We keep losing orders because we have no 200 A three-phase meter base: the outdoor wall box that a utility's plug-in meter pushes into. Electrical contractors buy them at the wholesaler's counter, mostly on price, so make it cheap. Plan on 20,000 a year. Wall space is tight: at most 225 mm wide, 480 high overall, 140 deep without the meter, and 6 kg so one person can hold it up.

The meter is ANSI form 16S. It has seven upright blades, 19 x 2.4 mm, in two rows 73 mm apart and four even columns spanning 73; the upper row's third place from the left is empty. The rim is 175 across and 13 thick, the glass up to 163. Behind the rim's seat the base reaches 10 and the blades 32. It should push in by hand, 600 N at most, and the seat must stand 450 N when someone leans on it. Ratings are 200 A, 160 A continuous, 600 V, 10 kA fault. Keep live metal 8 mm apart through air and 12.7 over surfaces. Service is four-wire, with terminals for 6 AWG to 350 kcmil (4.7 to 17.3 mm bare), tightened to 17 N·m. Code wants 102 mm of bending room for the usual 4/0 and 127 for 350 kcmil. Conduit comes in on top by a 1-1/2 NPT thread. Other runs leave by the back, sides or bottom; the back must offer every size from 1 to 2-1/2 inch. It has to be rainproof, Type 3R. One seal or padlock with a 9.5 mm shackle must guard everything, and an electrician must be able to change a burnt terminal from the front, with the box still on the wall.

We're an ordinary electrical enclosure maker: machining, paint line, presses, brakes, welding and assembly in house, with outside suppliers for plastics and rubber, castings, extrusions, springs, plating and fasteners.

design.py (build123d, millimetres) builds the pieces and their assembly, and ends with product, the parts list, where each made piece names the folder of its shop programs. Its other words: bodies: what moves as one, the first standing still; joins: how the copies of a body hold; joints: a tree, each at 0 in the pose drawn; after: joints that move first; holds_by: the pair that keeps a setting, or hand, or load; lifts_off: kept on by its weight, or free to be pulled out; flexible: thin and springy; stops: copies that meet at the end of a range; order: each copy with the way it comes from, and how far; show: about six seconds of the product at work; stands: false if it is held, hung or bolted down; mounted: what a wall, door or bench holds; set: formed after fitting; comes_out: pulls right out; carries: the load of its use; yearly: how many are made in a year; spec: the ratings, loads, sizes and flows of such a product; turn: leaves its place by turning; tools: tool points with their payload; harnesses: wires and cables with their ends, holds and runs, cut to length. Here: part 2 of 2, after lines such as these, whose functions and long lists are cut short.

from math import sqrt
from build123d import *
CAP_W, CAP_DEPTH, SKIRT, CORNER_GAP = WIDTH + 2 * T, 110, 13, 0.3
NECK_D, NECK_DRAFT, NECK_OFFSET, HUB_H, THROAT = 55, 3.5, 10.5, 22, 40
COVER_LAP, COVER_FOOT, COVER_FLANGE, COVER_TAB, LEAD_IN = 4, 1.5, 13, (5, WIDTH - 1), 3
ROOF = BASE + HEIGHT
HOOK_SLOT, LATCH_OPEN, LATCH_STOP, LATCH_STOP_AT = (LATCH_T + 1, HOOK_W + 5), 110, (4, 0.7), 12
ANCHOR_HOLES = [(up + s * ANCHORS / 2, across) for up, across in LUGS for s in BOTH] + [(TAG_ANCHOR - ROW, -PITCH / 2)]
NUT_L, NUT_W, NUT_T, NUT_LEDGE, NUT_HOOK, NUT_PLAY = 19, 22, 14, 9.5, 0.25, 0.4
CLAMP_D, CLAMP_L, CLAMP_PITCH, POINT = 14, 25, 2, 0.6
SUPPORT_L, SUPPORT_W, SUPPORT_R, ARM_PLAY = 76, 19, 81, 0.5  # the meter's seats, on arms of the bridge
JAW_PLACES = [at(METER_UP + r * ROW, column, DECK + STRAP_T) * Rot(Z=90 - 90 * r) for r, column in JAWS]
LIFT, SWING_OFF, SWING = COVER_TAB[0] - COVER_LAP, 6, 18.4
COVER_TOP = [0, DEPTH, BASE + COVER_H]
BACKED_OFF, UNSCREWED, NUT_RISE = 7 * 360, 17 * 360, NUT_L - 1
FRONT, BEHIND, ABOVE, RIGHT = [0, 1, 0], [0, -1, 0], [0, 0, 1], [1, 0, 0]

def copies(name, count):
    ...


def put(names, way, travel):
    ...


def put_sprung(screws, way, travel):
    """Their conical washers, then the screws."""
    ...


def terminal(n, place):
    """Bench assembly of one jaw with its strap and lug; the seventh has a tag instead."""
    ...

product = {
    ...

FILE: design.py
    "order": [
        {"put": ["Body-1"]}, put(["Bottom-1"], FRONT, 120), put(["Cap-1"], ABOVE, 30),
        put(copies("Earth lug", 2), FRONT, 140), *put_sprung(copies("Earth lug screw", 2), FRONT, 140), put(copies("Earth set screw", 2), FRONT, 140),
        put(["Bridge-1"], FRONT, 140), *put_sprung(copies("Bridge screw", 2), FRONT, 140),
        {"group": "neutral", "steps": [{"put": ["Neutral bar-1"]}, put(["Stop pin-7"], RIGHT, 10)]},
        {"put": ["@neutral"], "path": [[0, 20, 0], [-SUPPORT_W, 0, 0], [0, 100, 0]]}, *put_sprung(copies("Bonding screw", 2), FRONT, 140),
        *[terminal(n, place) for n, place in enumerate(JAW_PLACES, 1)],
        {"group": "interior", "steps": [{"put": ["Block-1"]}, put(copies("Anchor nut", len(ANCHOR_HOLES)), BEHIND, 20),
                                        *[put([f"@terminal {n}"], FRONT, 80) for n in range(1, 8)],
                                        *put_sprung(copies("Anchor screw", len(ANCHOR_HOLES)), FRONT, 80)]},
        put(["Liner-1"], FRONT, 140), put(["@interior"], FRONT, 140), put(copies("Block screw", 4), FRONT, 140), put(copies("Terminal screw", 2), FRONT, 140),
        *[{"put": [f"Slide nut-{n}"], "path": [[0, 0, lengths * NUT_L], [0, 110, 0]]} for n, lengths in ((8, 3), (7, 2))],
        {"put": copies("Slide nut", 6), "path": [[0, 0, NUT_L + 0.5], [0, 110, 0]]}, put(copies("Clamp screw", 6), FRONT, 130),
        {"put": ["Clamp screw-7", "Clamp screw-8"], "path": [[0, 40, 0], [-CLAMP_D / 2, 0, 0], [0, 80, 0]]},
        put(["Hub-1"], ABOVE, 20), put(copies("Hub screw", 4), ABOVE, 40),
        {"group": "front", "steps": [{"put": ["Cover-1"]}, put(["Latch-1"], FRONT, 20), put(["Wave washer-1"], FRONT, 20), put(["Rivet-1"], FRONT, 30)]},
        {"put": ["@front"], "turn": {"at": COVER_TOP, "axis": [1, 0, 0], "angle": SWING_OFF}, "path": [[0, 0.3, -COVER_LAP - 1], [0, 130, 0]]},
    ],
    "show": [{"move": {"cover.turn": SWING_OFF}, "seconds": 0.8}, {"move": {f"clamp {n}": BACKED_OFF for n in range(1, 9)}, "seconds": 1.2},
             *[{"move": {f"slide {n}": travel for n in range(1, 8)}, "seconds": 0.6} for travel in (NUT_RISE, 0)],
             {"move": {f"clamp {n}": 0 for n in range(1, 9)}, "seconds": 1.2},
             {"move": {"cover.turn": 0}, "seconds": 0.8}, {"move": {"latch": LATCH_OPEN}, "seconds": 1}],
    "stands": False,
    "mounted": ["Body-1"],
    "carries": [{"on": copies("Jaw", 7), "newtons": 30}],  # the meter's weight
    "spec": {"volts": 600, "amps": 200, "hz": 60, "ka": 10, "bil_kv": 6, "watts_lost": 20, "cooling": "AN", "grams": 5800,
             "size": [CAP_W, None, ROOF + HUB_H], "ip": 23,  # Type 3R, and only with the meter in
             "mates": [["Hub-1", "NPT 1-1/2"], *[[name, "socket meter blade 19 x 2.4"] for name in copies("Jaw", 7)],  # the hub is cut NPSC
                       ["Cover-1", "socket meter rim 175"], ["Body-1", "conduit knockout"], ["Lug-1", "cable 6 AWG to 350 kcmil"]],
             "swap": {"pull": FRONT, "grip": "Cover-1", "release": "latch", "live": True, "tools": False},  # then the meter is pulled off live jaws
             "loads": [{"on": "Jaw-1", "newtons": 75, "way": BEHIND}, {"on": "Jaw-4", "newtons": 75, "way": FRONT},  # a blade goes in and out
                       {"on": "Bridge-1", "newtons": 450, "way": BEHIND}, {"joint": "clamp 1", "newton_metres": 17}]},
}
